**Kick-off: tall shelved cabinet for home storage, sold flat**

People in small flats need somewhere to keep groceries and household goods along a narrow stretch of wall. We want a tall, shallow cabinet with shelves behind a closed front. Buyers build it at home with a screwdriver and a hammer, plus a drill for the wall. Plan for 20,000 a year.

**Space**
- At most 2,000 mm high and 700 mm wide when closed.
- At most 400 mm out from the wall, grips included, over a skirting board up to 20 mm thick.
- When opened, nothing reaches more than 350 mm beyond the closed front. The full shelf width must be reachable at once.
- The part of the front that opens clears the floor by at least 80 mm. Grips sit 700 to 1,000 mm up.

**Storage**
- Six levels, each at least 230 mm high as first set up and 240 mm deep. The highest surface is at most 1,700 mm up.
- Most shelves adjust by at least 25 mm up and down.
- Each level carries 20 kg, with no more than 3 mm of sag when first loaded.

**Safety and handling**
- Fixed to a masonry wall, it must hold against a 200 N forward pull at the top.
- At most 50 kg without packing, for two people to carry. No flat piece larger than 2,000 x 700 mm.

**Setting and looks**
- Dry, heated rooms, with floors that get mopped.
- Nearly black and plain. Nothing but the grips shows on the front.

**Shop**
We are a furniture maker with sawing, planing, routing, drilling, pressing, edge-banding, lacquering and packing. Outside firms supply sheet metal, castings, mouldings, extrusions, turned parts, glass, textiles and fittings. One limit: the drilling jigs take full-height panels but run ordinary pointed drills, while the routers and mills take only short panels.

# The design

**What the space and the load ask for**

Six levels of 230 mm, seven boards and an 80 mm floor clearance come to about 1,570 mm, so the 2,000 mm limit isn't tight. I choose 1,800 mm. Going to 2,000 mm adds about 3 kg of sides, doors and back for room nobody asked for.

Width is a question of sag. A 16 mm MDF shelf 272 mm deep has I = 272 x 16³ / 12 = 92,800 mm⁴. With 200 N spread over a 588 mm span and a modulus of about 2,500 MPa, it sags 5 x 200 x 588³ / (384 x 2,500 x 92,800) = 2.3 mm. At the full 700 mm of width the span grows by 68 mm and the sag reaches 3.2 mm, which fails. A 12 mm board at my width would sag over 5 mm. So the carcass is 630 mm wide, in 16 mm board, with 598 mm between the sides.

**Two doors, not one**

Sliding doors always cover half the shelves. A single hinged door would swing more than 600 mm into the room. Two doors of 314.5 mm reach 300 mm beyond the closed front at 90 degrees, and each opens without the other. They lie over the front edges of the carcass, with a 3 mm centre gap, and stand 1 mm proud of each side, so the closed width is 632 mm.

Each door hangs on four 35 mm cup hinges, bought, self-closing and opening to 105 degrees. Weight alone doesn't need four: a door of about 6.5 kg, with its middle 150 mm from the axis, pulls only about 6 N on hinges 1,504 mm apart. The inner pair is there to hold a tall, thin door flat to the carcass. The hinge heights keep the plates clear of the shelves. The plates and arms give about 2 mm of adjustment each way, which the buyer needs to even out the gap. The springs press each door onto two 2.5 mm bumpers, so there is no catch.

**The hinge cup that our drills can't bore**

A cup is 11.5 mm deep. A 35 mm drill with a 118 degree point has 17.5 / tan 59° = 10.5 mm of point, so the hole would need 22 mm and break through a 16 mm door. The front must stay whole, and a door is too long for the routers. A single board thick enough, about 25 mm, would add 7 kg and bring the cabinet within about a kilogram of its limit.

I split the door instead. A 12 mm core is bored right through for cups, hinge screws and knob, and a 4 mm skin glued on the front closes the cup and hinge-screw holes. Each layer is faced on its outer side only. The glue then joins bare board to bare board, and the two facings balance. The price is a pressing step and four handed pieces to keep in stock.

This also settles the material. MDF is made as thin as 4 mm, so both layers and the whole carcass can be one kind of board with one near-black melamine facing. Particleboard would be lighter, but it would not serve for the skin. PVC tape, 1 mm thick, covers the edges that show. It also covers the lower edges of sides and plinth, which stand 3 mm above a mopped floor, where bare MDF swells.

**A carcass that buyers can lock together**

Bottom, fixed middle shelf and top each meet a side with two cams and two 8 x 30 dowels. Screws through the sides would be simpler, but they would show and would hold in board edges. The dowels locate the panel and take the shear; the cams only clamp. All cam pockets open downward, so the upper faces stay plain. The pockets are 12.5 mm deep and leave 3.5 mm of board.

The middle shelf is fixed for a reason. A loose shelf bears on only 6.5 mm of each pin, so a side that bows outward could drop it. Tying the sides at mid-height halves their free length.

The other four shelves lie on 5 mm steel pins, with a spare hole 32 mm above and below. Round seats under each shelf stop it sliding forward. Its ends stand 0.5 mm from the pin collars and so keep the pins in. A loaded shelf puts about 55 N on each pin, which is rated at 15 kg.

Every hole in a side is bored from its inner face in one jig. The plinth sits between the sides on two dowels at each end. A 3 mm back, sawn square and nailed about every 150 mm, squares the box and with it the door gaps. At 628 x 1,708 mm it ships in one piece.

**Holding it to a wall it doesn't touch**

Empty and with both doors open, the centre of mass is only about 39 mm behind the front of the glides and 920 mm up, so the cabinet tips at atan(39 / 920) = 2.4 degrees. It must be anchored. The skirting holds it off the wall, so a fixed bracket would either miss the wall or pull the cabinet out of plumb. Two slotted steel angles under the top slide out through 40 mm holes in the back, and cover gaps from 0 to 25 mm.

The 200 N pull gives each bracket 100 N. The wall screw sits 18.5 mm below the middle of the top leg, so the moment is 1,850 N·mm. Beside the slot there are 15 x 3 mm of steel, with a section modulus of 22.5 mm³, which gives 82 MPa. DC01 yields at about 140 MPa. At 2 mm thick the stress would be about 190 MPa.

**Grips, and who makes what**

The one thing on each front is a round knob, 25 mm across and 860 mm up. At 40,000 a year it is die-cast in zinc, tapped M4 and nickel-plated. An M4 x 25 screw through the 16 mm door leaves 9 mm in the thread. The brackets, also 40,000 a year, are stamped in a progressive die and zinc-plated. Boards are sawn here, then bored, routed or both. Hinges, cams, dowels, pins, glides, screws, plugs and tape are stock parts.

**Order of assembly**

We glue skins to cores and tape the edges. The buyer fits cam bolts, hinge plates and glides to the sides, pushes the dowels in, sets the three cross panels and the plinth on the left side, adds the right side and locks twelve cams. Then the back is nailed on. The brackets go loosely under the top, and the cabinet is raised, anchored and the brackets tightened. Pins and shelves follow. The doors come last: their arms slide onto the plates and are clamped.

**Check against the brief**

- Height and width: met, 1,800 and 632 mm.
- Out from the wall: met, 318 mm over the knobs plus 20 mm of skirting, 338 mm.
- Reach when open: met, 300 mm, with the full width accessible.
- Floor clearance and grip height: met, 90 and 860 mm.
- Levels: met, six, the smallest 255 mm high as first set, or 248 mm under the brackets' screw heads. Moving one shelf by a hole can take another 32 mm from a neighbouring level.
- Shelf depth: met, 273 mm on the loose shelves.
- Highest surface: met, 1,529 mm, or 1,561 mm with that shelf raised.
- Adjustment: met, 32 mm each way on four of five shelves.
- 20 kg and 3 mm of sag: 2.3 mm on the loose shelves and at most 2.4 mm on the fixed panels by calculation, to be tested.
- 200 N at the top: bracket stress is acceptable by hand; the whole anchorage is to be tested.
- Mass: met, about 42 kg (0.055 m³ of board at about 740 kg/m³, plus fittings).
- Largest flat pieces: met, the back at 1,708 x 628 mm and the sides just under 1,800 mm long.
- Plain front and home tools: met.

Some weak spots remain. A shelf kept at full load will creep, to an estimated 7 to 9 mm. Only clamping holds a bracket's slot; if it slips, the slot's end stops the cabinet within 25 mm. That it grips at 100 N a bracket isn't shown: the clamping force has to be worked out before release, and if it falls short the top leg needs a positive lock, such as a further screw in a round hole. The plugs suit masonry only. The cam bolts have just 11 mm of thread in the sides, and the deepest blind holes leave about 3 mm of board under the drill point. The sides' rear edges stay bare below the back, down to 4 mm above the floor, and would swell in standing water. So the need for mopped floors is still open: these edges must be lacquered or taped too. Taken as a simple pivot, the hinge swings the door's rear corner past the side with only about 0.4 mm to spare. Setting a door 2 mm inward would use that up and make the corner foul the side by about 1.6 mm. The real links should give more, and the first sample must show it with the doors set fully inward. If they don't, the gap between door and carcass and the bumpers in it must grow by about 2 mm, with the hinge plates moved forward as much.

design.py (build123d, millimetres) builds the pieces and their assembly, and ends with product, the parts list, where each made piece names the folder of its shop programs. Its other words: bodies: what moves as one, the first standing still; joins: how the copies of a body hold; joints: a tree, each at 0 in the pose drawn; stops: copies that meet at the end of a range; order: each copy with the way it comes from, and how far; show: about six seconds of the product at work; carries: the load of its use; yearly: how many are made in a year; spec: the ratings, loads, sizes and flows of such a product.

FILE: design.py
"""Tall flat-pack cabinet: two overlay doors on cup hinges, five shelves, cam-and-dowel carcass."""
from build123d import *

# Carcass. Its front edge lies on y = 0; LEFT and RIGHT are the signs of x.
LEFT, RIGHT = -1, 1
HEIGHT, WIDTH = 1800, 630
DEPTH = 300  # with doors and back
BOARD = 16
BACK_T = 3
BAND, TAPE_W, TAPE_OVER = 1, 19, 10  # edge tape goes on wider than the board and overhangs each end
BAND_EASE = 0.4  # the bevel that its flush trimming leaves
GLIDE_D, GLIDE_H, GLIDE_IN = 14, 3, 20
DOOR_BOTTOM, DOOR_GAP, DOOR_PROUD = 90, 3, 1
DOOR_OFF = 2.5  # between door and carcass
# No machine here bores a blind hinge cup in a door: it is too long for router and mill, and the jig's 35 drill has a point 10.5 long
CORE_T, SKIN_T = 12, 4  # so the cup bores go through a core, and a glued skin closes them
PLINTH_SET = 2  # behind the sides' front edges
INNER, SIDE_X = WIDTH - 2 * BOARD, (WIDTH - BOARD) / 2
REAR = DEPTH - BOARD - DOOR_OFF - BACK_T
PANEL_W = REAR - BAND
MID = (HEIGHT + DOOR_BOTTOM) / 2
SIDE_L = HEIGHT - 2 * BAND - GLIDE_H
PLINTH_H = DOOR_BOTTOM - GLIDE_H  # with the tape below
DOOR_H, DOOR_W = HEIGHT - DOOR_BOTTOM, (WIDTH - DOOR_GAP) / 2 + DOOR_PROUD
DOOR_X = (DOOR_GAP + DOOR_W) / 2
BACK_W, BACK_H = WIDTH - 2, DOOR_H - 2
CROSS_Z = [DOOR_BOTTOM + BOARD / 2, MID, HEIGHT - BOARD / 2]  # bottom, fixed shelf, top

# Joints: 15 mm cams with 34 mm bolts, and 8 x 30 dowels
GRID, ROW = 32, 37  # System 32: hole pitch, and first row from the edge
CAM_D, CAM_H, CAM_IN, CAM_LOCK = 15, 12, 34, 85  # CAM_IN from the panel's end; it is tight after CAM_LOCK degrees
POCKET_D, POCKET_DEPTH = CAM_D + 0.2, CAM_H + 0.5  # the cam turns in it
BOLT_PILOT, BOLT_WAY, BOLT_DEPTH = 5, 8, 11.5
DOWEL_D, DOWEL_L, DOWEL_IN_SIDE, DOWEL_SIDE_DEPTH, DOWEL_END_DEPTH = 8, 30, 10, 10.5, 21.5
DOWEL_Y = [ROW, REAR - ROW]
CAM_Y = [ROW + GRID, REAR - ROW - GRID]
PLINTH_Y = PLINTH_SET + BOARD / 2
PLINTH_DOWEL_Z = [GLIDE_H + (PLINTH_H + k * GRID) / 2 for k in (-1, 1)]
BOLTS = [(y, z) for z in CROSS_Z for y in CAM_Y]
DOWELS = [(y, z) for z in CROSS_Z for y in DOWEL_Y] + [(PLINTH_Y, z) for z in PLINTH_DOWEL_Z]

# Loose shelves on 5 x 16 collar pins, each with one spare hole above and below.
# Seats under a shelf keep it from sliding forward, and its ends keep the pins' collars in.
PIN_D, PIN_L, PIN_IN, PIN_DEPTH, COLLAR_D, COLLAR_T = 5, 16, 7.5, 9.5, 7, 1.5
SHELF_L, SHELF_W, SHELF_SET = INNER - 2 * COLLAR_T - 1, 272, 4
SEAT_L, SEAT_DEPTH = 8, 2
SEAT_Z, SEAT_Y = SEAT_DEPTH - (BOARD + PIN_D) / 2, [y - SHELF_SET for y in DOWEL_Y]
SHELF_PITCH = 9 * GRID
SHELF_Z = [MID + k * SHELF_PITCH for k in (-2, -1, 1, 2)]
PINS = [(y, z + SEAT_Z) for z in SHELF_Z for y in DOWEL_Y]
PIN_HOLES = [(y, z + k * GRID) for y, z in PINS for k in (-1, 0, 1)]

# 35 mm full-overlay cup hinges that slide onto slotted plates, with 3.5 x 14 screws: longer ones would leave under 3 of board over their tips
CUP_D, CUP_H, CUP_FLANGE, CUP_FLANGE_T, CUP_DIMPLE = 35, 11.5, 62, 1.2, 2.2
CUP_MID, CUP_SCREW_PITCH, CUP_SCREW_IN = 4.5, 48, 6  # cup's middle from the side's inner face; its screws
PIVOT_DEEP, PIVOT_OUT, OPEN = 8.6, 10.2, 105
PLATE_T, HINGE_HOLE, HINGE_SINK, HEAD_SUNK, PILOT_D, PILOT_DEPTH = 2, 4.2, 7.2, 0.1, 2.5, 12.2
ADJUST = 2  # a door can be set so far each way in height, width and depth
PLATE_L, SADDLE_W, SADDLE_H, ARM_H = 38, 10, 10.8, 12
ARM_SCREW_Y, ARM_THREAD, ARM_SCREW_L = ROW + 8, 4, 8  # clamps the arm on its plate
HINGE_Z = [MID + k for k in (-752, -192, 192, 752)]  # clear of the shelves
CUP_X = INNER / 2 - CUP_MID
CUP_SCREWS = [(CUP_X - CUP_SCREW_IN, z + k * CUP_SCREW_PITCH / 2) for z in HINGE_Z for k in (-1, 1)]
PLATE_SCREWS = [(ROW, z + k * GRID / 2) for z in HINGE_Z for k in (-1, 1)]
BUMPER_X, BUMPER_D, BUMPER_H = 20, 10, DOOR_OFF
BUMPERS = [(BUMPER_X, z) for z in CROSS_Z[::2]]

# Knob, on an M4 screw
KNOB_D, KNOB_X, KNOB_Z = 25, 55, 860
KNOB_H, KNOB_RIM_Z, KNOB_RIM_H, KNOB_DOME, KNOB_ROUND = 18, 12, 4.5, 1.5, 2
KNOB_FOOT_D, KNOB_NECK_D, KNOB_WALL, KNOB_DRAFT, KNOB_EASE = 11, 11.6, 2.5, 0.2, 1
KNOB_THREAD, KNOB_TAP_DEPTH, KNOB_DRILL, KNOB_DRILL_DEPTH, KNOB_HOLE, KNOB_SCREW_L = 4, 11, 3.3, 14.5, 5, 25
SKIN_HOLE = 6  # wider than the core's hole, which alone places the knob

# Two slotted wall brackets under the top. They slide out through the back, to reach a wall whose skirting holds the cabinet off.
ANCHOR_PULL = 200  # newtons at the top, on both together
REACH, WALL_GAP = 25, 15  # between back and wall: the most, and as drawn
BRACKET_X, BRACKET_T, BRACKET_R, BRACKET_W, BRACKET_CORNER, BRACKET_HOLE = 150, 3, 3, 20, 4, 5
BRACKET_SCREW_IN, BRACKET_PITCH, BRACKET_END, WALL_HOLE_AT = 25, 25, 10, 20
BRACKET_SCREW_L, BRACKET_PILOT, BRACKET_PILOT_DEPTH = 16, 3, 12
BACK_HOLE, BACK_HOLE_AT = 40, 14  # passes a bracket's wall leg; its middle below the top
PLUG_D, PLUG_L, WALL_SCREW_L = 6, 35, 45  # the screw passes the plug's tip by more than its diameter
SLOT_FROM, SLOT_L = BACK_T + BRACKET_SCREW_IN, BRACKET_PITCH + REACH
TOP_LEG, WALL_LEG = SLOT_FROM + SLOT_L + BRACKET_END, WALL_HOLE_AT + BRACKET_END
WALL_Y, CEILING = REAR + BACK_T + WALL_GAP, HEIGHT - BOARD
BRACKET_SCREWS = [(hand * BRACKET_X, REAR - BRACKET_SCREW_IN - k * BRACKET_PITCH) for hand in (LEFT, RIGHT) for k in (0, 1)]
BACK_HOLES = [(hand * BRACKET_X, CEILING - BACK_HOLE_AT - MID) for hand in (LEFT, RIGHT)]

# Nails of the back, and glides under the sides
NAIL_PITCH = 150
NAILS = [(hand * SIDE_X, MID + (k - 5.5) * NAIL_PITCH) for hand in (LEFT, RIGHT) for k in range(12)]
NAILS += [((k - 1.5) * NAIL_PITCH, z) for z in CROSS_Z for k in range(4)]
GLIDES = [(hand * SIDE_X, y) for hand in (LEFT, RIGHT) for y in (GLIDE_IN, REAR - GLIDE_IN)]

UP, DOWN = (Align.CENTER, Align.CENTER, Align.MIN), (Align.CENTER, Align.CENTER, Align.MAX)


def make_left_side():
    """Inner face on z = 0; x runs back from the front edge, y up from the floor."""
    with BuildPart() as side:
        with BuildSketch():
            with Locations((BAND, GLIDE_H + BAND)):
                Rectangle(PANEL_W, SIDE_L, align=Align.MIN)
        extrude(amount=-BOARD)
        with Locations(BOLTS):
            Hole(BOLT_PILOT / 2, BOLT_DEPTH)
        with Locations(DOWELS):
            Hole(DOWEL_D / 2, DOWEL_SIDE_DEPTH)
        with Locations(PIN_HOLES):
            Hole(PIN_D / 2, PIN_DEPTH)
        with Locations(PLATE_SCREWS):
            Hole(PILOT_D / 2, PILOT_DEPTH)
    return side.part


def make_right_side():
    return mirror(make_left_side(), Plane.XZ)


def make_cross_panel():
    """The bottom and the fixed shelf; the cams go in from below."""
    with BuildPart() as panel:
        with Locations((0, BAND + PANEL_W / 2)):
            Box(INNER, PANEL_W, BOARD)
        for hand in (LEFT, RIGHT):
            with Locations([Location((hand * (INNER / 2 - CAM_IN), y, -BOARD / 2), (180, 0, 0)) for y in CAM_Y]):
                Hole(POCKET_D / 2, POCKET_DEPTH)
            with Locations([Location((hand * INNER / 2, y, 0), (0, hand * 90, 0)) for y in CAM_Y]):
                Hole(BOLT_WAY / 2, CAM_IN)
            with Locations([Location((hand * INNER / 2, y, 0), (0, hand * 90, 0)) for y in DOWEL_Y]):
                Hole(DOWEL_D / 2, DOWEL_END_DEPTH)
    return panel.part


def make_top():
    with BuildPart() as top:
        add(make_cross_panel())
        with Locations([Location((x, y, -BOARD / 2), (180, 0, 0)) for x, y in BRACKET_SCREWS]):
            Hole(BRACKET_PILOT / 2, BRACKET_PILOT_DEPTH)
    return top.part


def make_loose_shelf():
    with BuildPart() as shelf:
        with Locations((0, BAND + SHELF_W / 2)):
            Box(SHELF_L, SHELF_W, BOARD)
        with Locations([Location((hand * (SHELF_L / 2 - SEAT_L), y, SEAT_Z), (0, hand * 90, 0)) for hand in (LEFT, RIGHT) for y in SEAT_Y]):
            Cylinder(PIN_D / 2, SEAT_L, align=UP, mode=Mode.SUBTRACT)
            Sphere(PIN_D / 2, mode=Mode.SUBTRACT)
    return shelf.part


def make_plinth():
    with BuildPart() as plinth:
        with Locations((0, 0, GLIDE_H + BAND)):
            Box(INNER, BOARD, PLINTH_H - BAND, align=UP)
        with Locations([Location((hand * INNER / 2, 0, z), (0, hand * 90, 0)) for hand in (LEFT, RIGHT) for z in PLINTH_DOWEL_Z]):
            Hole(DOWEL_D / 2, DOWEL_END_DEPTH)
    return plinth.part


def make_left_door():
    """The door's core, faced only on its inner side, which lies on z = 0; x runs from the centre gap toward the hinges, y up from the floor."""
    with BuildPart() as door:
        with BuildSketch():
            with Locations((DOOR_X, MID)):
                Rectangle(DOOR_W - 2 * BAND, DOOR_H - 2 * BAND)
        extrude(amount=-CORE_T)
        with Locations([(CUP_X, z) for z in HINGE_Z]):
            Hole(CUP_D / 2)
        with Locations(CUP_SCREWS):
            Hole(PILOT_D / 2)
        with Locations((KNOB_X, KNOB_Z)):
            Hole(KNOB_HOLE / 2)
    return door.part


def make_right_door():
    return mirror(make_left_door(), Plane.YZ)


def make_right_skin():
    """Faced only on its outer side, which lies on z = 0: the glue joins bare board to bare board, and the door's two facings balance each other."""
    with BuildPart() as skin:
        with Locations((DOOR_X, MID)):
            Box(DOOR_W - 2 * BAND, DOOR_H - 2 * BAND, SKIN_T, align=DOWN)
        with Locations((KNOB_X, KNOB_Z)):
            Hole(SKIN_HOLE / 2)
    return skin.part


def make_left_skin():
    return mirror(make_right_skin(), Plane.YZ)


def make_back():
    with BuildPart() as back:
        Box(BACK_W, BACK_H, BACK_T, align=DOWN)
        with Locations(BACK_HOLES):
            Hole(BACK_HOLE / 2)
    return back.part


def make_knob():
    """Its foot on z = 0. The head is hollow behind, and the die parts at its rim."""
    r, edge, roof = KNOB_D / 2, KNOB_RIM_Z + KNOB_RIM_H, KNOB_H - KNOB_DOME / 2 - KNOB_WALL
    with BuildPart() as knob:
        with BuildSketch(Plane.XZ) as section:
            with BuildLine():
                Polyline((0, KNOB_H), (0, 0), (KNOB_FOOT_D / 2, 0), (KNOB_NECK_D / 2, roof), (r - KNOB_WALL - KNOB_DRAFT, roof),
                         (r - KNOB_WALL, KNOB_RIM_Z), (r, KNOB_RIM_Z), (r - KNOB_DRAFT, edge))
                TangentArc((0, KNOB_H), (r - KNOB_DRAFT, edge), tangent=(1, 0))
            make_face()
            fillet(section.vertices().filter_by_position(Axis.Y, edge - 0.1, edge + 0.1), KNOB_ROUND)
            fillet(section.vertices().filter_by_position(Axis.Y, roof - 0.1, roof + 0.1), KNOB_EASE)
            fillet(section.vertices().filter_by_position(Axis.Y, KNOB_RIM_Z - 0.1, KNOB_RIM_Z + 0.1), KNOB_EASE)  # where the fingers pull
        revolve(axis=Axis.Z)
        Hole(KNOB_DRILL / 2, KNOB_DRILL_DEPTH)
        Hole(KNOB_THREAD / 2, KNOB_TAP_DEPTH)
    return knob.part


def make_wall_bracket():
    """Its outer faces lie on z = 0 (the top) and y = 0 (the wall)."""
    with BuildPart() as bracket:
        with BuildSketch(Plane.YZ) as section:
            Polygon((0, 0), (-TOP_LEG, 0), (-TOP_LEG, -BRACKET_T), (-BRACKET_T, -BRACKET_T), (-BRACKET_T, -WALL_LEG), (0, -WALL_LEG), align=None)
            fillet(section.vertices().sort_by_distance((0, 0))[1], BRACKET_R)
            fillet(section.vertices().sort_by_distance((0, 0))[0], BRACKET_R + BRACKET_T)
        extrude(amount=BRACKET_W / 2, both=True)
        fillet(edges().filter_by(Axis.Z).group_by(Axis.Y)[0] + edges().filter_by(Axis.Y).group_by(Axis.Z)[0], BRACKET_CORNER)
        with BuildSketch():
            with Locations((0, -SLOT_FROM - SLOT_L / 2)):
                SlotCenterToCenter(SLOT_L, BRACKET_HOLE, rotation=90)
        extrude(amount=-BRACKET_T, mode=Mode.SUBTRACT)
        with Locations(Location((0, 0, -WALL_HOLE_AT), (90, 0, 0))):
            Hole(BRACKET_HOLE / 2, BRACKET_T)
    return bracket.part


# Bought parts, by their outer and mounting sizes. Threads are drawn plain

BAND_LENGTHS = {"Side band": HEIGHT - GLIDE_H, "Side top band": PANEL_W, "Side foot band": PANEL_W, "Cross band": INNER, "Plinth band": INNER, "Shelf band": SHELF_L,
                "Door band": DOOR_H, "Door end band": DOOR_W - 2 * BAND}


def make_band(name):
    """Edge tape as it is after gluing and trimming flush with its panel; along x, its glued face on z = 0."""
    with BuildPart() as band:
        with BuildSketch(Plane.YZ):
            Polygon((-BOARD / 2, 0), (BOARD / 2, 0), (BOARD / 2 - BAND_EASE, BAND), (BAND_EASE - BOARD / 2, BAND), align=None)
        extrude(amount=BAND_LENGTHS[name] / 2, both=True)
        if name == "Side foot band":  # the glides' nails pierce it
            with Locations([(y - BAND - PANEL_W / 2, 0, BAND) for y in (GLIDE_IN, REAR - GLIDE_IN)]):
                Hole(0.7, BAND)
    return band.part


def turned(*outline):
    """A round part from its half outline (r, z)."""
    with BuildPart() as part:
        with BuildSketch(Plane.XZ):
            Polygon(*outline, align=None)
        revolve(axis=Axis.Z)
    return part.part


def recessed(screw, top):
    """The screw with a cross recess in its head."""
    with BuildPart() as part:
        add(screw)
        with Locations((0, 0, top)):
            Box(4, 1, 3, mode=Mode.SUBTRACT)
            Box(1, 4, 3, mode=Mode.SUBTRACT)
    return part.part


def make_hinge_screw():
    return recessed(turned((0, 0), (0, -14), (0.15, -14), (1.75, -9.8), (1.75, -1.75), (3.5, 0)), 0)


def make_m4_screw(length):
    return recessed(turned((0, 3.1), (0, -length), (1.5, -length), (2, 0.5 - length), (2, 0), (4, 0), (4, 1.4), (2.5, 3.1)), 3.1)


def make_tapping_screw(length):
    return recessed(turned((0, 3.5), (0, -length), (0.4, -length), (2.1, 3.4 - length), (2.1, 0), (4, 0), (4, 2), (2.6, 3.5)), 3.5)


def make_cam_bolt():
    return recessed(turned((0, 32.4), (0, -11), (2.2, -11), (3.1, -9), (3.1, 0), (3.75, 0), (3.75, 1.5), (3, 1.5), (3, 24.9), (2, 25.9),
                           (2, 29.9), (3.4, 30.4), (3.4, 31.6), (2.6, 32.4)), 32.4)


def make_cam():
    with BuildPart() as cam:
        Cylinder(CAM_D / 2, CAM_H, align=DOWN)
        with Locations((1.1, 0, -3)):  # off-centre track that draws the bolt's head in
            Cylinder(5, CAM_H, align=DOWN, mode=Mode.SUBTRACT)
        with BuildSketch(Plane.XZ):  # slot for the bolt's neck
            with Locations((0.45 * CAM_D, -BOARD / 2)):
                Rectangle(CAM_D / 2, 4.6)
        revolve(axis=Axis.Z, revolution_arc=200, mode=Mode.SUBTRACT)
        with Locations((CAM_D / 2, 0, -BOARD / 2)):  # mouth, open below
            Cylinder(3.7, CAM_D, rotation=(0, 90, 0), mode=Mode.SUBTRACT)
            Box(CAM_D, 7.4, CAM_H, align=DOWN, mode=Mode.SUBTRACT)
        Box(7.5, 1.3, 4.4, mode=Mode.SUBTRACT)
        Box(1.3, 7.5, 4.4, mode=Mode.SUBTRACT)
    return cam.part


def make_dowel():
    with BuildPart() as dowel:
        with BuildSketch():
            Circle(DOWEL_D / 2)
            with PolarLocations(DOWEL_D / 2, 16, start_angle=180 / 16):  # flutes
                Circle(0.4, mode=Mode.SUBTRACT)
        extrude(amount=DOWEL_L / 2, both=True)
        with BuildPart(mode=Mode.INTERSECT):  # chamfered ends
            Cylinder(DOWEL_D / 2 + 1, DOWEL_L)
            chamfer(edges().filter_by(GeomType.CIRCLE), 2)
    return dowel.part


def make_shelf_pin():
    with BuildPart() as pin:
        with Locations((0, 0, -PIN_IN)):
            Cylinder(PIN_D / 2, PIN_L, align=UP)
        chamfer(edges().filter_by(GeomType.CIRCLE), 0.5)
        Cylinder(COLLAR_D / 2, COLLAR_T, align=UP)
    return pin.part


def make_nail():
    return turned((0, 0.6), (0, -19.4), (0.7, -17.2), (0.7, 0), (1.6, 0), (1.6, 0.6))


def make_glide():
    return turned((0.7, 0), (0.7, -GLIDE_H / 2), (2.5, -GLIDE_H / 2), (2.5, -GLIDE_H), (GLIDE_D / 2 - 1, -GLIDE_H), (GLIDE_D / 2, 1 - GLIDE_H), (GLIDE_D / 2, 0))


def make_bumper():
    return turned((0, 0), (0, -BUMPER_H), (BUMPER_D / 2 - 0.8, -BUMPER_H), (BUMPER_D / 2, 0))


def make_wall_plug():
    return turned((1.6, 0), (1.6, -PLUG_L), (PLUG_D / 2 - 0.5, -PLUG_L), (PLUG_D / 2, 3 - PLUG_L), (PLUG_D / 2, 0))


def make_hinge_plate():
    """It seats on z = 0, the side's front edge on x = 0. Its slots set the door's height."""
    with BuildPart() as plate:
        with BuildSketch():
            with Locations((ROW, 0)):
                SlotOverall(GRID + 2 * ADJUST + 14, 14, rotation=90)
                Rectangle(PLATE_L, 16)
        extrude(amount=PLATE_T)
        with BuildSketch():
            with Locations((ROW, GRID / 2), (ROW, -GRID / 2)):
                SlotCenterToCenter(2 * ADJUST, HINGE_HOLE, rotation=90)
        extrude(amount=PLATE_T, mode=Mode.SUBTRACT)
        chamfer([e for slot in faces().sort_by(Axis.Z)[-1].inner_wires() for e in slot.edges()], (HINGE_SINK - HINGE_HOLE) / 2)
        with Locations((ROW, 0)):  # saddle for the arm
            Box(PLATE_L, SADDLE_W, SADDLE_H, align=UP)
        with Locations((ARM_SCREW_Y, 0, SADDLE_H)):
            Hole(ARM_THREAD / 2)
    return plate.part


def make_hinge_arm():
    """The side's inner face lies on z = 0, the door's back on x = 0."""
    plate_x, neck = DOOR_OFF + ROW, 11 - PIVOT_OUT
    with BuildPart() as arm:
        with Locations((plate_x - 3, 0, ARM_H)):
            Box(46, 13, ARM_H - PLATE_T, align=DOWN)
        fillet(edges().filter_by(Axis.X).group_by(Axis.Z)[-1], 1.5)
        with Locations((plate_x, 0)):  # channel that rides on the saddle, open to the rear
            Box(PLATE_L + 2 * ADJUST, SADDLE_W + 0.1, SADDLE_H, align=UP, mode=Mode.SUBTRACT)
        with BuildSketch():  # fork that slides under the clamping screw and sets the depth
            with Locations((DOOR_OFF + ARM_SCREW_Y - ADJUST + PLATE_L / 2, 0)):
                SlotCenterToCenter(PLATE_L, ARM_THREAD + 0.2)
        extrude(amount=ARM_H, mode=Mode.SUBTRACT)
        with Locations((plate_x - 17, 0, ARM_H)):  # screw that sets the door sideways
            Cylinder(3.2, 1, align=UP)
            Box(5, 1, 1, align=UP, mode=Mode.SUBTRACT)
        with BuildSketch(Plane.XZ):  # neck, cranked into the cup
            Polygon((-PIVOT_DEEP - 2.1, neck), (3, neck), (plate_x - 25, 5), (plate_x - 25, ARM_H), (5, neck + 5), (-PIVOT_DEEP - 2.1, neck + 5), align=None)
            with Locations((-PIVOT_DEEP - 1.35, 6 - PIVOT_OUT)):
                Rectangle(1.5, 12)
            with Locations((-PIVOT_DEEP, -PIVOT_OUT)):
                Circle(1.5)
                Circle(1.03, mode=Mode.SUBTRACT)
        extrude(amount=3.8, both=True)
    return arm.part


def make_hinge_cup():
    with BuildPart() as cup:
        with BuildSketch(Plane.YZ):  # flange
            with Locations((0, CUP_MID)):
                Circle(CUP_D / 2 + CUP_FLANGE_T)
            with Locations((0, CUP_MID + CUP_SCREW_IN)):
                SlotOverall(CUP_FLANGE, 13)
        extrude(amount=CUP_FLANGE_T)
        with Locations([Location((CUP_DIMPLE, k * CUP_SCREW_PITCH / 2, CUP_MID + CUP_SCREW_IN), (0, 90, 0)) for k in (-1, 1)]):  # dimples for the screws
            Cylinder(5, CUP_DIMPLE, align=DOWN)
            CounterSinkHole(HINGE_HOLE / 2, HINGE_SINK / 2, counter_sink_angle=90)
        with Locations(Location((CUP_FLANGE_T, 0, CUP_MID), (0, -90, 0))):
            Cylinder(CUP_D / 2, CUP_H + CUP_FLANGE_T, align=UP)
            Cylinder(CUP_D / 2 - 0.6, CUP_H + 0.7, align=UP, mode=Mode.SUBTRACT)
        with Locations((-PIVOT_DEEP, 0, -PIVOT_OUT)):
            Cylinder(1, 14.8, rotation=(90, 0, 0))
    return cup.part

# Places


def on_side(hand, y, z, lift=0):
    """On a side's inner face, with z into the cabinet."""
    return Plane((hand * (INNER / 2 - lift), y, z), (0, 1, 0), (-hand, 0, 0)).location


def facing_rear(x, y, z):
    return Plane((x, y, z), (-1, 0, 0), (0, 1, 0)).location


def facing_front(x, y, z):
    return Plane((x, y, z), (1, 0, 0), (0, -1, 0)).location

def cam_centre(hand, y, z):
    return hand * (INNER / 2 - CAM_IN), y, z - BOARD / 2


if __name__ == "__main__":
    HANDS = (LEFT, RIGHT)
    band = {name: make_band(name) for name in BAND_LENGTHS}
    cross, shelf, knob, arm, cup = make_cross_panel(), make_loose_shelf(), make_knob(), make_hinge_arm(), make_hinge_cup()
    bolt, cam, dowel, pin, nail, glide = make_cam_bolt(), make_cam(), make_dowel(), make_shelf_pin(), make_nail(), make_glide()
    screw, knob_screw, bracket_screw, bumper = make_hinge_screw(), make_m4_screw(KNOB_SCREW_L), make_tapping_screw(BRACKET_SCREW_L), make_bumper()
    bracket, wall_screw, plug = make_wall_bracket(), make_tapping_screw(WALL_SCREW_L), make_wall_plug()
    plate, arm_screw, door_y = make_hinge_plate(), make_m4_screw(ARM_SCREW_L), -DOOR_OFF - BOARD / 2
    assembly = Compound(children=[
        on_side(LEFT, 0, 0) * make_left_side(),  # Left side-1
        on_side(RIGHT, 0, 0) * make_right_side(),  # Right side-1
        Pos(0, 0, CROSS_Z[0]) * cross,  # Bottom-1
        Pos(0, 0, CROSS_Z[1]) * cross,  # Fixed shelf-1
        Pos(0, 0, CROSS_Z[2]) * make_top(),  # Top-1
        Pos(0, PLINTH_Y, 0) * make_plinth(),  # Plinth-1
        facing_rear(0, REAR + BACK_T, MID) * make_back(),  # Back-1
        *[Pos(0, SHELF_SET, z) * shelf for z in SHELF_Z],  # Loose shelf
        facing_rear(0, -DOOR_OFF, 0) * make_left_door(),  # Left door-1
        facing_rear(0, -DOOR_OFF, 0) * make_right_door(),  # Right door-1
        facing_front(0, -DOOR_OFF - CORE_T - SKIN_T, 0) * make_left_skin(),  # Left skin-1
        facing_front(0, -DOOR_OFF - CORE_T - SKIN_T, 0) * make_right_skin(),  # Right skin-1
        *[facing_front(h * SIDE_X, BAND, (HEIGHT + GLIDE_H) / 2) * Rot(0, 0, 90) * band["Side band"] for h in HANDS],  # Side band
        *[Pos(h * SIDE_X, BAND + PANEL_W / 2, HEIGHT - BAND) * Rot(0, 0, 90) * band["Side top band"] for h in HANDS],  # Side top band
        *[Pos(h * SIDE_X, BAND + PANEL_W / 2, GLIDE_H + BAND) * Rot(0, 0, 90) * Rot(180, 0, 0) * band["Side foot band"] for h in HANDS],  # Side foot band
        *[facing_front(0, BAND, z) * band["Cross band"] for z in CROSS_Z],  # Cross band
        Pos(0, PLINTH_Y, GLIDE_H + BAND) * Rot(180, 0, 0) * band["Plinth band"],  # Plinth band-1
        *[facing_front(0, SHELF_SET + BAND, z) * band["Shelf band"] for z in SHELF_Z],  # Shelf band
        *[Pos(h * DOOR_X + k * (DOOR_W / 2 - BAND), door_y, MID) * Rot(0, k * 90, 0) * band["Door band"] for h in HANDS for k in (-1, 1)],  # Door band
        *[Pos(h * DOOR_X, door_y, MID + k * (DOOR_H / 2 - BAND)) * Rot(90 - k * 90, 0, 0) * band["Door end band"] for h in HANDS for k in (-1, 1)],  # Door end band
        *[facing_front(h * KNOB_X, -DOOR_OFF - BOARD, KNOB_Z) * knob for h in HANDS],  # Knob
        *[facing_rear(h * KNOB_X, -DOOR_OFF, KNOB_Z) * knob_screw for h in HANDS],  # Knob screw
        *[facing_front(h * x, -DOOR_OFF, z) * bumper for h in HANDS for x, z in BUMPERS],  # Bumper
        *[on_side(h, 0, z) * plate for h in HANDS for z in HINGE_Z],  # Hinge plate
        *[on_side(h, ARM_SCREW_Y, z, ARM_H) * arm_screw for h in HANDS for z in HINGE_Z],  # Arm screw
        *[on_side(h, -DOOR_OFF, z) * arm for h in HANDS for z in HINGE_Z],  # Hinge arm
        *[on_side(h, -DOOR_OFF, z) * cup for h in HANDS for z in HINGE_Z],  # Hinge cup
        *[facing_rear(h * x, CUP_DIMPLE - HEAD_SUNK - DOOR_OFF, z) * screw for h in HANDS for x, z in CUP_SCREWS],  # Cup screw
        *[on_side(h, y, z, PLATE_T - HEAD_SUNK) * screw for h in HANDS for y, z in PLATE_SCREWS],  # Plate screw
        *[on_side(h, y, z) * bolt for h in HANDS for y, z in BOLTS],  # Cam bolt
        *[Plane(cam_centre(h, y, z), (h, 0, 0), (0, 0, -1)).location * Rot(0, 0, -CAM_LOCK) * cam for h in HANDS for y, z in BOLTS],  # Cam
        *[on_side(h, y, z, DOWEL_L / 2 - DOWEL_IN_SIDE) * dowel for h in HANDS for y, z in DOWELS],  # Dowel
        *[on_side(h, y, z) * pin for h in HANDS for y, z in PINS],  # Shelf pin
        *[facing_rear(x, REAR + BACK_T, z) * nail for x, z in NAILS],  # Nail
        *[Pos(x, y, GLIDE_H) * glide for x, y in GLIDES],  # Glide
        *[Location((x, y, GLIDE_H / 2), (180, 0, 0)) * nail for x, y in GLIDES],  # Glide nail
        *[Pos(h * BRACKET_X, WALL_Y, CEILING) * bracket for h in HANDS],  # Wall bracket
        *[Location((x, y, CEILING - BRACKET_T), (180, 0, 0)) * bracket_screw for x, y in BRACKET_SCREWS],  # Bracket screw
        *[facing_front(h * BRACKET_X, WALL_Y - BRACKET_T, CEILING - WALL_HOLE_AT) * wall_screw for h in HANDS],  # Wall screw
        *[facing_front(h * BRACKET_X, WALL_Y, CEILING - WALL_HOLE_AT) * plug for h in HANDS],  # Wall plug
    ])


def copies(name, count, group=0):
    """The names of one group of copies: group 0 is the left-hand one, group 1 the right-hand one."""
    return [f"{name}-{group * count + k + 1}" for k in range(count)]


def put(names, way=None, travel=40):
    return {"put": names, "from": way, "travel": travel} if way else {"put": names}


WENGE = "#141211 plastic"  # the boards' melamine facing and their edge tape
TAPE_GRAMS = 0.022  # a millimetre


def made(folder, material="MDF", finish=WENGE):
    return {"folder": folder, "material": material, "finish": finish}


def bought(name, material, finish, grams, **more):
    return {"bought": name, "material": material, "finish": finish, "grams": grams, **more}


HINGE = "slide-on cup hinge 35 mm without plate, full overlay, self-closing, 105 deg"
CROSS = ["Bottom-1", "Fixed shelf-1", "Top-1"]
FRONT, BEHIND, ABOVE, BELOW = [0, -1, 0], [0, 1, 0], [0, 0, 1], [0, 0, -1]
bodies, joints, stops, joins, groups, lock_cams = {"carcass": []}, [], [], [], [], []

for n, (hand, word) in enumerate([(LEFT, "Left"), (RIGHT, "Right")]):
    side, door, body, inward = f"{word} side-1", f"{word} door-1", f"{word.lower()} door", [-hand, 0, 0]
    side_bands = copies("Side band", 1, n) + copies("Side foot band", 1, n) + copies("Side top band", 1, n)
    door_bands = copies("Door band", 2, n) + copies("Door end band", 2, n)
    arms, cups, cup_screws = copies("Hinge arm", 4, n), copies("Hinge cup", 4, n), copies("Cup screw", 8, n)
    bolts, cams, dowels, bumpers = copies("Cam bolt", 6, n), copies("Cam", 6, n), copies("Dowel", 8, n), copies("Bumper", 2, n)
    skins, handle = [f"{word} skin-1"], copies("Knob", 1, n) + copies("Knob screw", 1, n)
    bodies[body] = [door] + skins + door_bands + cups + cup_screws + bumpers + handle
    # The hinges' own springs hold a door shut on its bumpers, and their arms stop it when open.
    joints.append({"name": body, "type": "hinge", "on": "carcass", "moves": body, "axis": [0, 0, hand], "range": [0, OPEN],
                   "at": [hand * (INNER / 2 + PIVOT_OUT), -DOOR_OFF - PIVOT_DEEP, MID], "holds_by": [arms[0], cups[0]]})
    stops += [{"joint": body, "at": 0, "between": [bumpers[1], "Cross band-3"]}, {"joint": body, "at": OPEN, "between": [cups[0], arms[0]]}]
    joins += [[b, side, "glue"] for b in side_bands] + [[door, b, "glue"] for b in skins + door_bands + bumpers]
    # Dowels are dry and shut in between the panels; each cam hooks its bolt's head and is locked by friction.
    joins += [[f"Loose shelf-{k // 2 + 1}", p, "rests"] for k, p in enumerate(copies("Shelf pin", 8, n))]
    groups.append({"group": f"{word.lower()} side", "steps": [
        put([side]), put(side_bands[1:2], BELOW), put(side_bands[2:], ABOVE), put(side_bands[:1], FRONT),
        put(copies("Glide", 2, n), BELOW), put(copies("Glide nail", 2, n), BELOW), put(bolts + dowels, inward),
        put(copies("Hinge plate", 4, n), inward), put(copies("Plate screw", 8, n), inward), put(copies("Arm screw", 4, n), inward)]})
    # Core and skin are sawn in one stack and glued in a press against the same stops; the edge-bander skims each edge, tapes it and trims.
    groups.append({"group": body, "steps": [
        put([door]), put(skins, FRONT), put(door_bands[2:3], BELOW), put(door_bands[3:], ABOVE), put(door_bands[:1], [-1, 0, 0]), put(door_bands[1:2], [1, 0, 0]),
        *[put([c, a], BEHIND) for c, a in zip(cups, arms)], put(cup_screws + bumpers, BEHIND), put(handle[:1], FRONT), put(handle[1:], BEHIND)]})
    lock_cams += [{**put([c], BELOW, 20), "turn": {"at": cam_centre(hand, y, z), "axis": BELOW, "angle": CAM_LOCK}} for c, (y, z) in zip(cams, BOLTS)]

for panel, strip in zip(CROSS + copies("Loose shelf", 4), copies("Cross band", 3) + copies("Shelf band", 4)):
    joins.append([strip, panel, "glue"])
    groups.append({"group": f"banded {panel}", "steps": [put([panel]), put([strip], FRONT)]})
joins.append(["Plinth band-1", "Plinth-1", "glue"])
groups.append({"group": "banded Plinth-1", "steps": [put(["Plinth-1"]), put(["Plinth band-1"], BELOW)]})

product = {
    "name": "Tall two-door cabinet",
    "yearly": 20000,
    "pieces": {
        **{name: made(name.lower().replace(" ", "_")) for name in ["Left side", "Right side", "Top", "Loose shelf", "Plinth", "Back", "Left door", "Right door", "Left skin", "Right skin"]},
        **{name: made("cross_panel") for name in ["Bottom", "Fixed shelf"]},
        "Knob": {**made("knob", "zinc", "nickel"), "threads": [{"male": False, "d": KNOB_THREAD, "pitch": 0.7, "from": [0, 0, 0], "to": [0, 0, KNOB_TAP_DEPTH]}]},
        "Wall bracket": made("wall_bracket", "steel DC01", "zinc steel"),
        **{name: bought(f"PVC edge tape {TAPE_W} x {BAND} from the roll, {length + 2 * TAPE_OVER:.0f} long, trimmed flush", "PVC", WENGE, round(length * TAPE_GRAMS))
           for name, length in BAND_LENGTHS.items()},
        "Hinge plate": bought("slide-on mounting plate for 35 mm cup hinge, height 0, slotted", "mild steel", "nickel-plated steel", 14,
                              threads=[{"male": False, "d": ARM_THREAD, "pitch": 0.7, "from": [ARM_SCREW_Y, 0, SADDLE_H], "to": [ARM_SCREW_Y, 0, 0]}]),
        "Hinge arm": bought(HINGE, "mild steel", "nickel-plated steel", 32),
        "Hinge cup": bought(HINGE, "mild steel", "nickel-plated steel", 19),
        "Cam": bought("cabinet cam fitting 15 x 12, board 16, for bolt 24 or 34, zinc", "zinc", "zinc", 7.4),
        "Cam bolt": bought("cam connector bolt 34, wood thread, 5 mm hole, for 15 mm cam", "zinc steel", "zinc steel", 8.7,
                           threads=[{"male": True, "d": 6.2, "pitch": -2.2, "from": [0, 0, 0], "to": [0, 0, -11]}]),
        "Dowel": bought("wood dowel 8 x 30, beech, fluted", "beech", "beech", 1),
        "Shelf pin": bought("shelf support pin 5 x 16, steel, 15 kg", "mild steel", "nickel", 2.7),
        **{name: bought("nail 1.4 x 20, flat head 3.2, steel", "mild steel wire", "bright steel", 0.25) for name in ["Nail", "Glide nail"]},
        "Glide": bought("furniture floor glide 14 x 3, polyethylene", "HDPE", "black plastic", 0.4),
        "Wall plug": bought("nylon wall plug 6 x 35", "PA6", "grey plastic", 0.8),
        "Bumper": {"bought": f"FOOT {BUMPER_D}x{BUMPER_H}"},
        "Cup screw": {"bought": "WOOD 3.5x14"},
        "Plate screw": {"bought": "WOOD 3.5x14"},
        "Knob screw": {"bought": f"ISO7045 M4x{KNOB_SCREW_L}"},
        "Arm screw": {"bought": f"ISO7045 M4x{ARM_SCREW_L}"},
        "Bracket screw": {"bought": f"TAPPING 4.2x{BRACKET_SCREW_L}"},
        "Wall screw": {"bought": f"TAPPING 4.2x{WALL_SCREW_L}"},
    },
    "bodies": bodies, "joins": joins, "joints": joints, "stops": stops,
    "order": groups + [
        put(["@left side"]),
        *[put([f"@banded {panel}"], [1, 0, 0]) for panel in CROSS], put(["@banded Plinth-1"], [1, 0, 0]),
        put(["@right side"], [1, 0, 0]), *lock_cams,
        put(["Back-1"], BEHIND), put(copies("Nail", len(NAILS)), BEHIND),
        # The cabinet stands on its glides and must be anchored: alone, with open doors, it tips at 2.4 degrees.
        # The brackets are pushed out until they meet the wall, which holds the plugs.
        put(copies("Wall bracket", 2), FRONT, 320), put(copies("Bracket screw", 4), BELOW),
        put(copies("Wall plug", 2), BEHIND), put(copies("Wall screw", 2), FRONT, 350),
        put(copies("Shelf pin", 8, 0), [1, 0, 0]), put(copies("Shelf pin", 8, 1), [-1, 0, 0]),
        *[{"put": [f"@banded {shelf}"], "path": [[0, 0, 10], [0, -300, 0]]} for shelf in copies("Loose shelf", 4)],
        put(["@left door"], FRONT, 100), put(["@right door"], FRONT, 100)],
    "show": [{"move": {"right door": OPEN}, "seconds": 1.5}, {"move": {"left door": OPEN}, "seconds": 1.5},
             {"move": {"left door": OPEN}, "seconds": 1}, {"move": {"left door": 0, "right door": 0}, "seconds": 2}],
    "carries": [{"on": [panel], "newtons": 200} for panel in CROSS[:2] + copies("Loose shelf", 4)],
    "spec": {"size": [WIDTH + 2 * DOOR_PROUD, None, HEIGHT], "grams": 42000,
             "loads": [{"on": name, "newtons": ANCHOR_PULL / 2, "way": BEHIND, "at": [hand * BRACKET_X, WALL_Y, CEILING - WALL_HOLE_AT]}
                       for hand, name in zip((LEFT, RIGHT), copies("Wall bracket", 2))]},
}
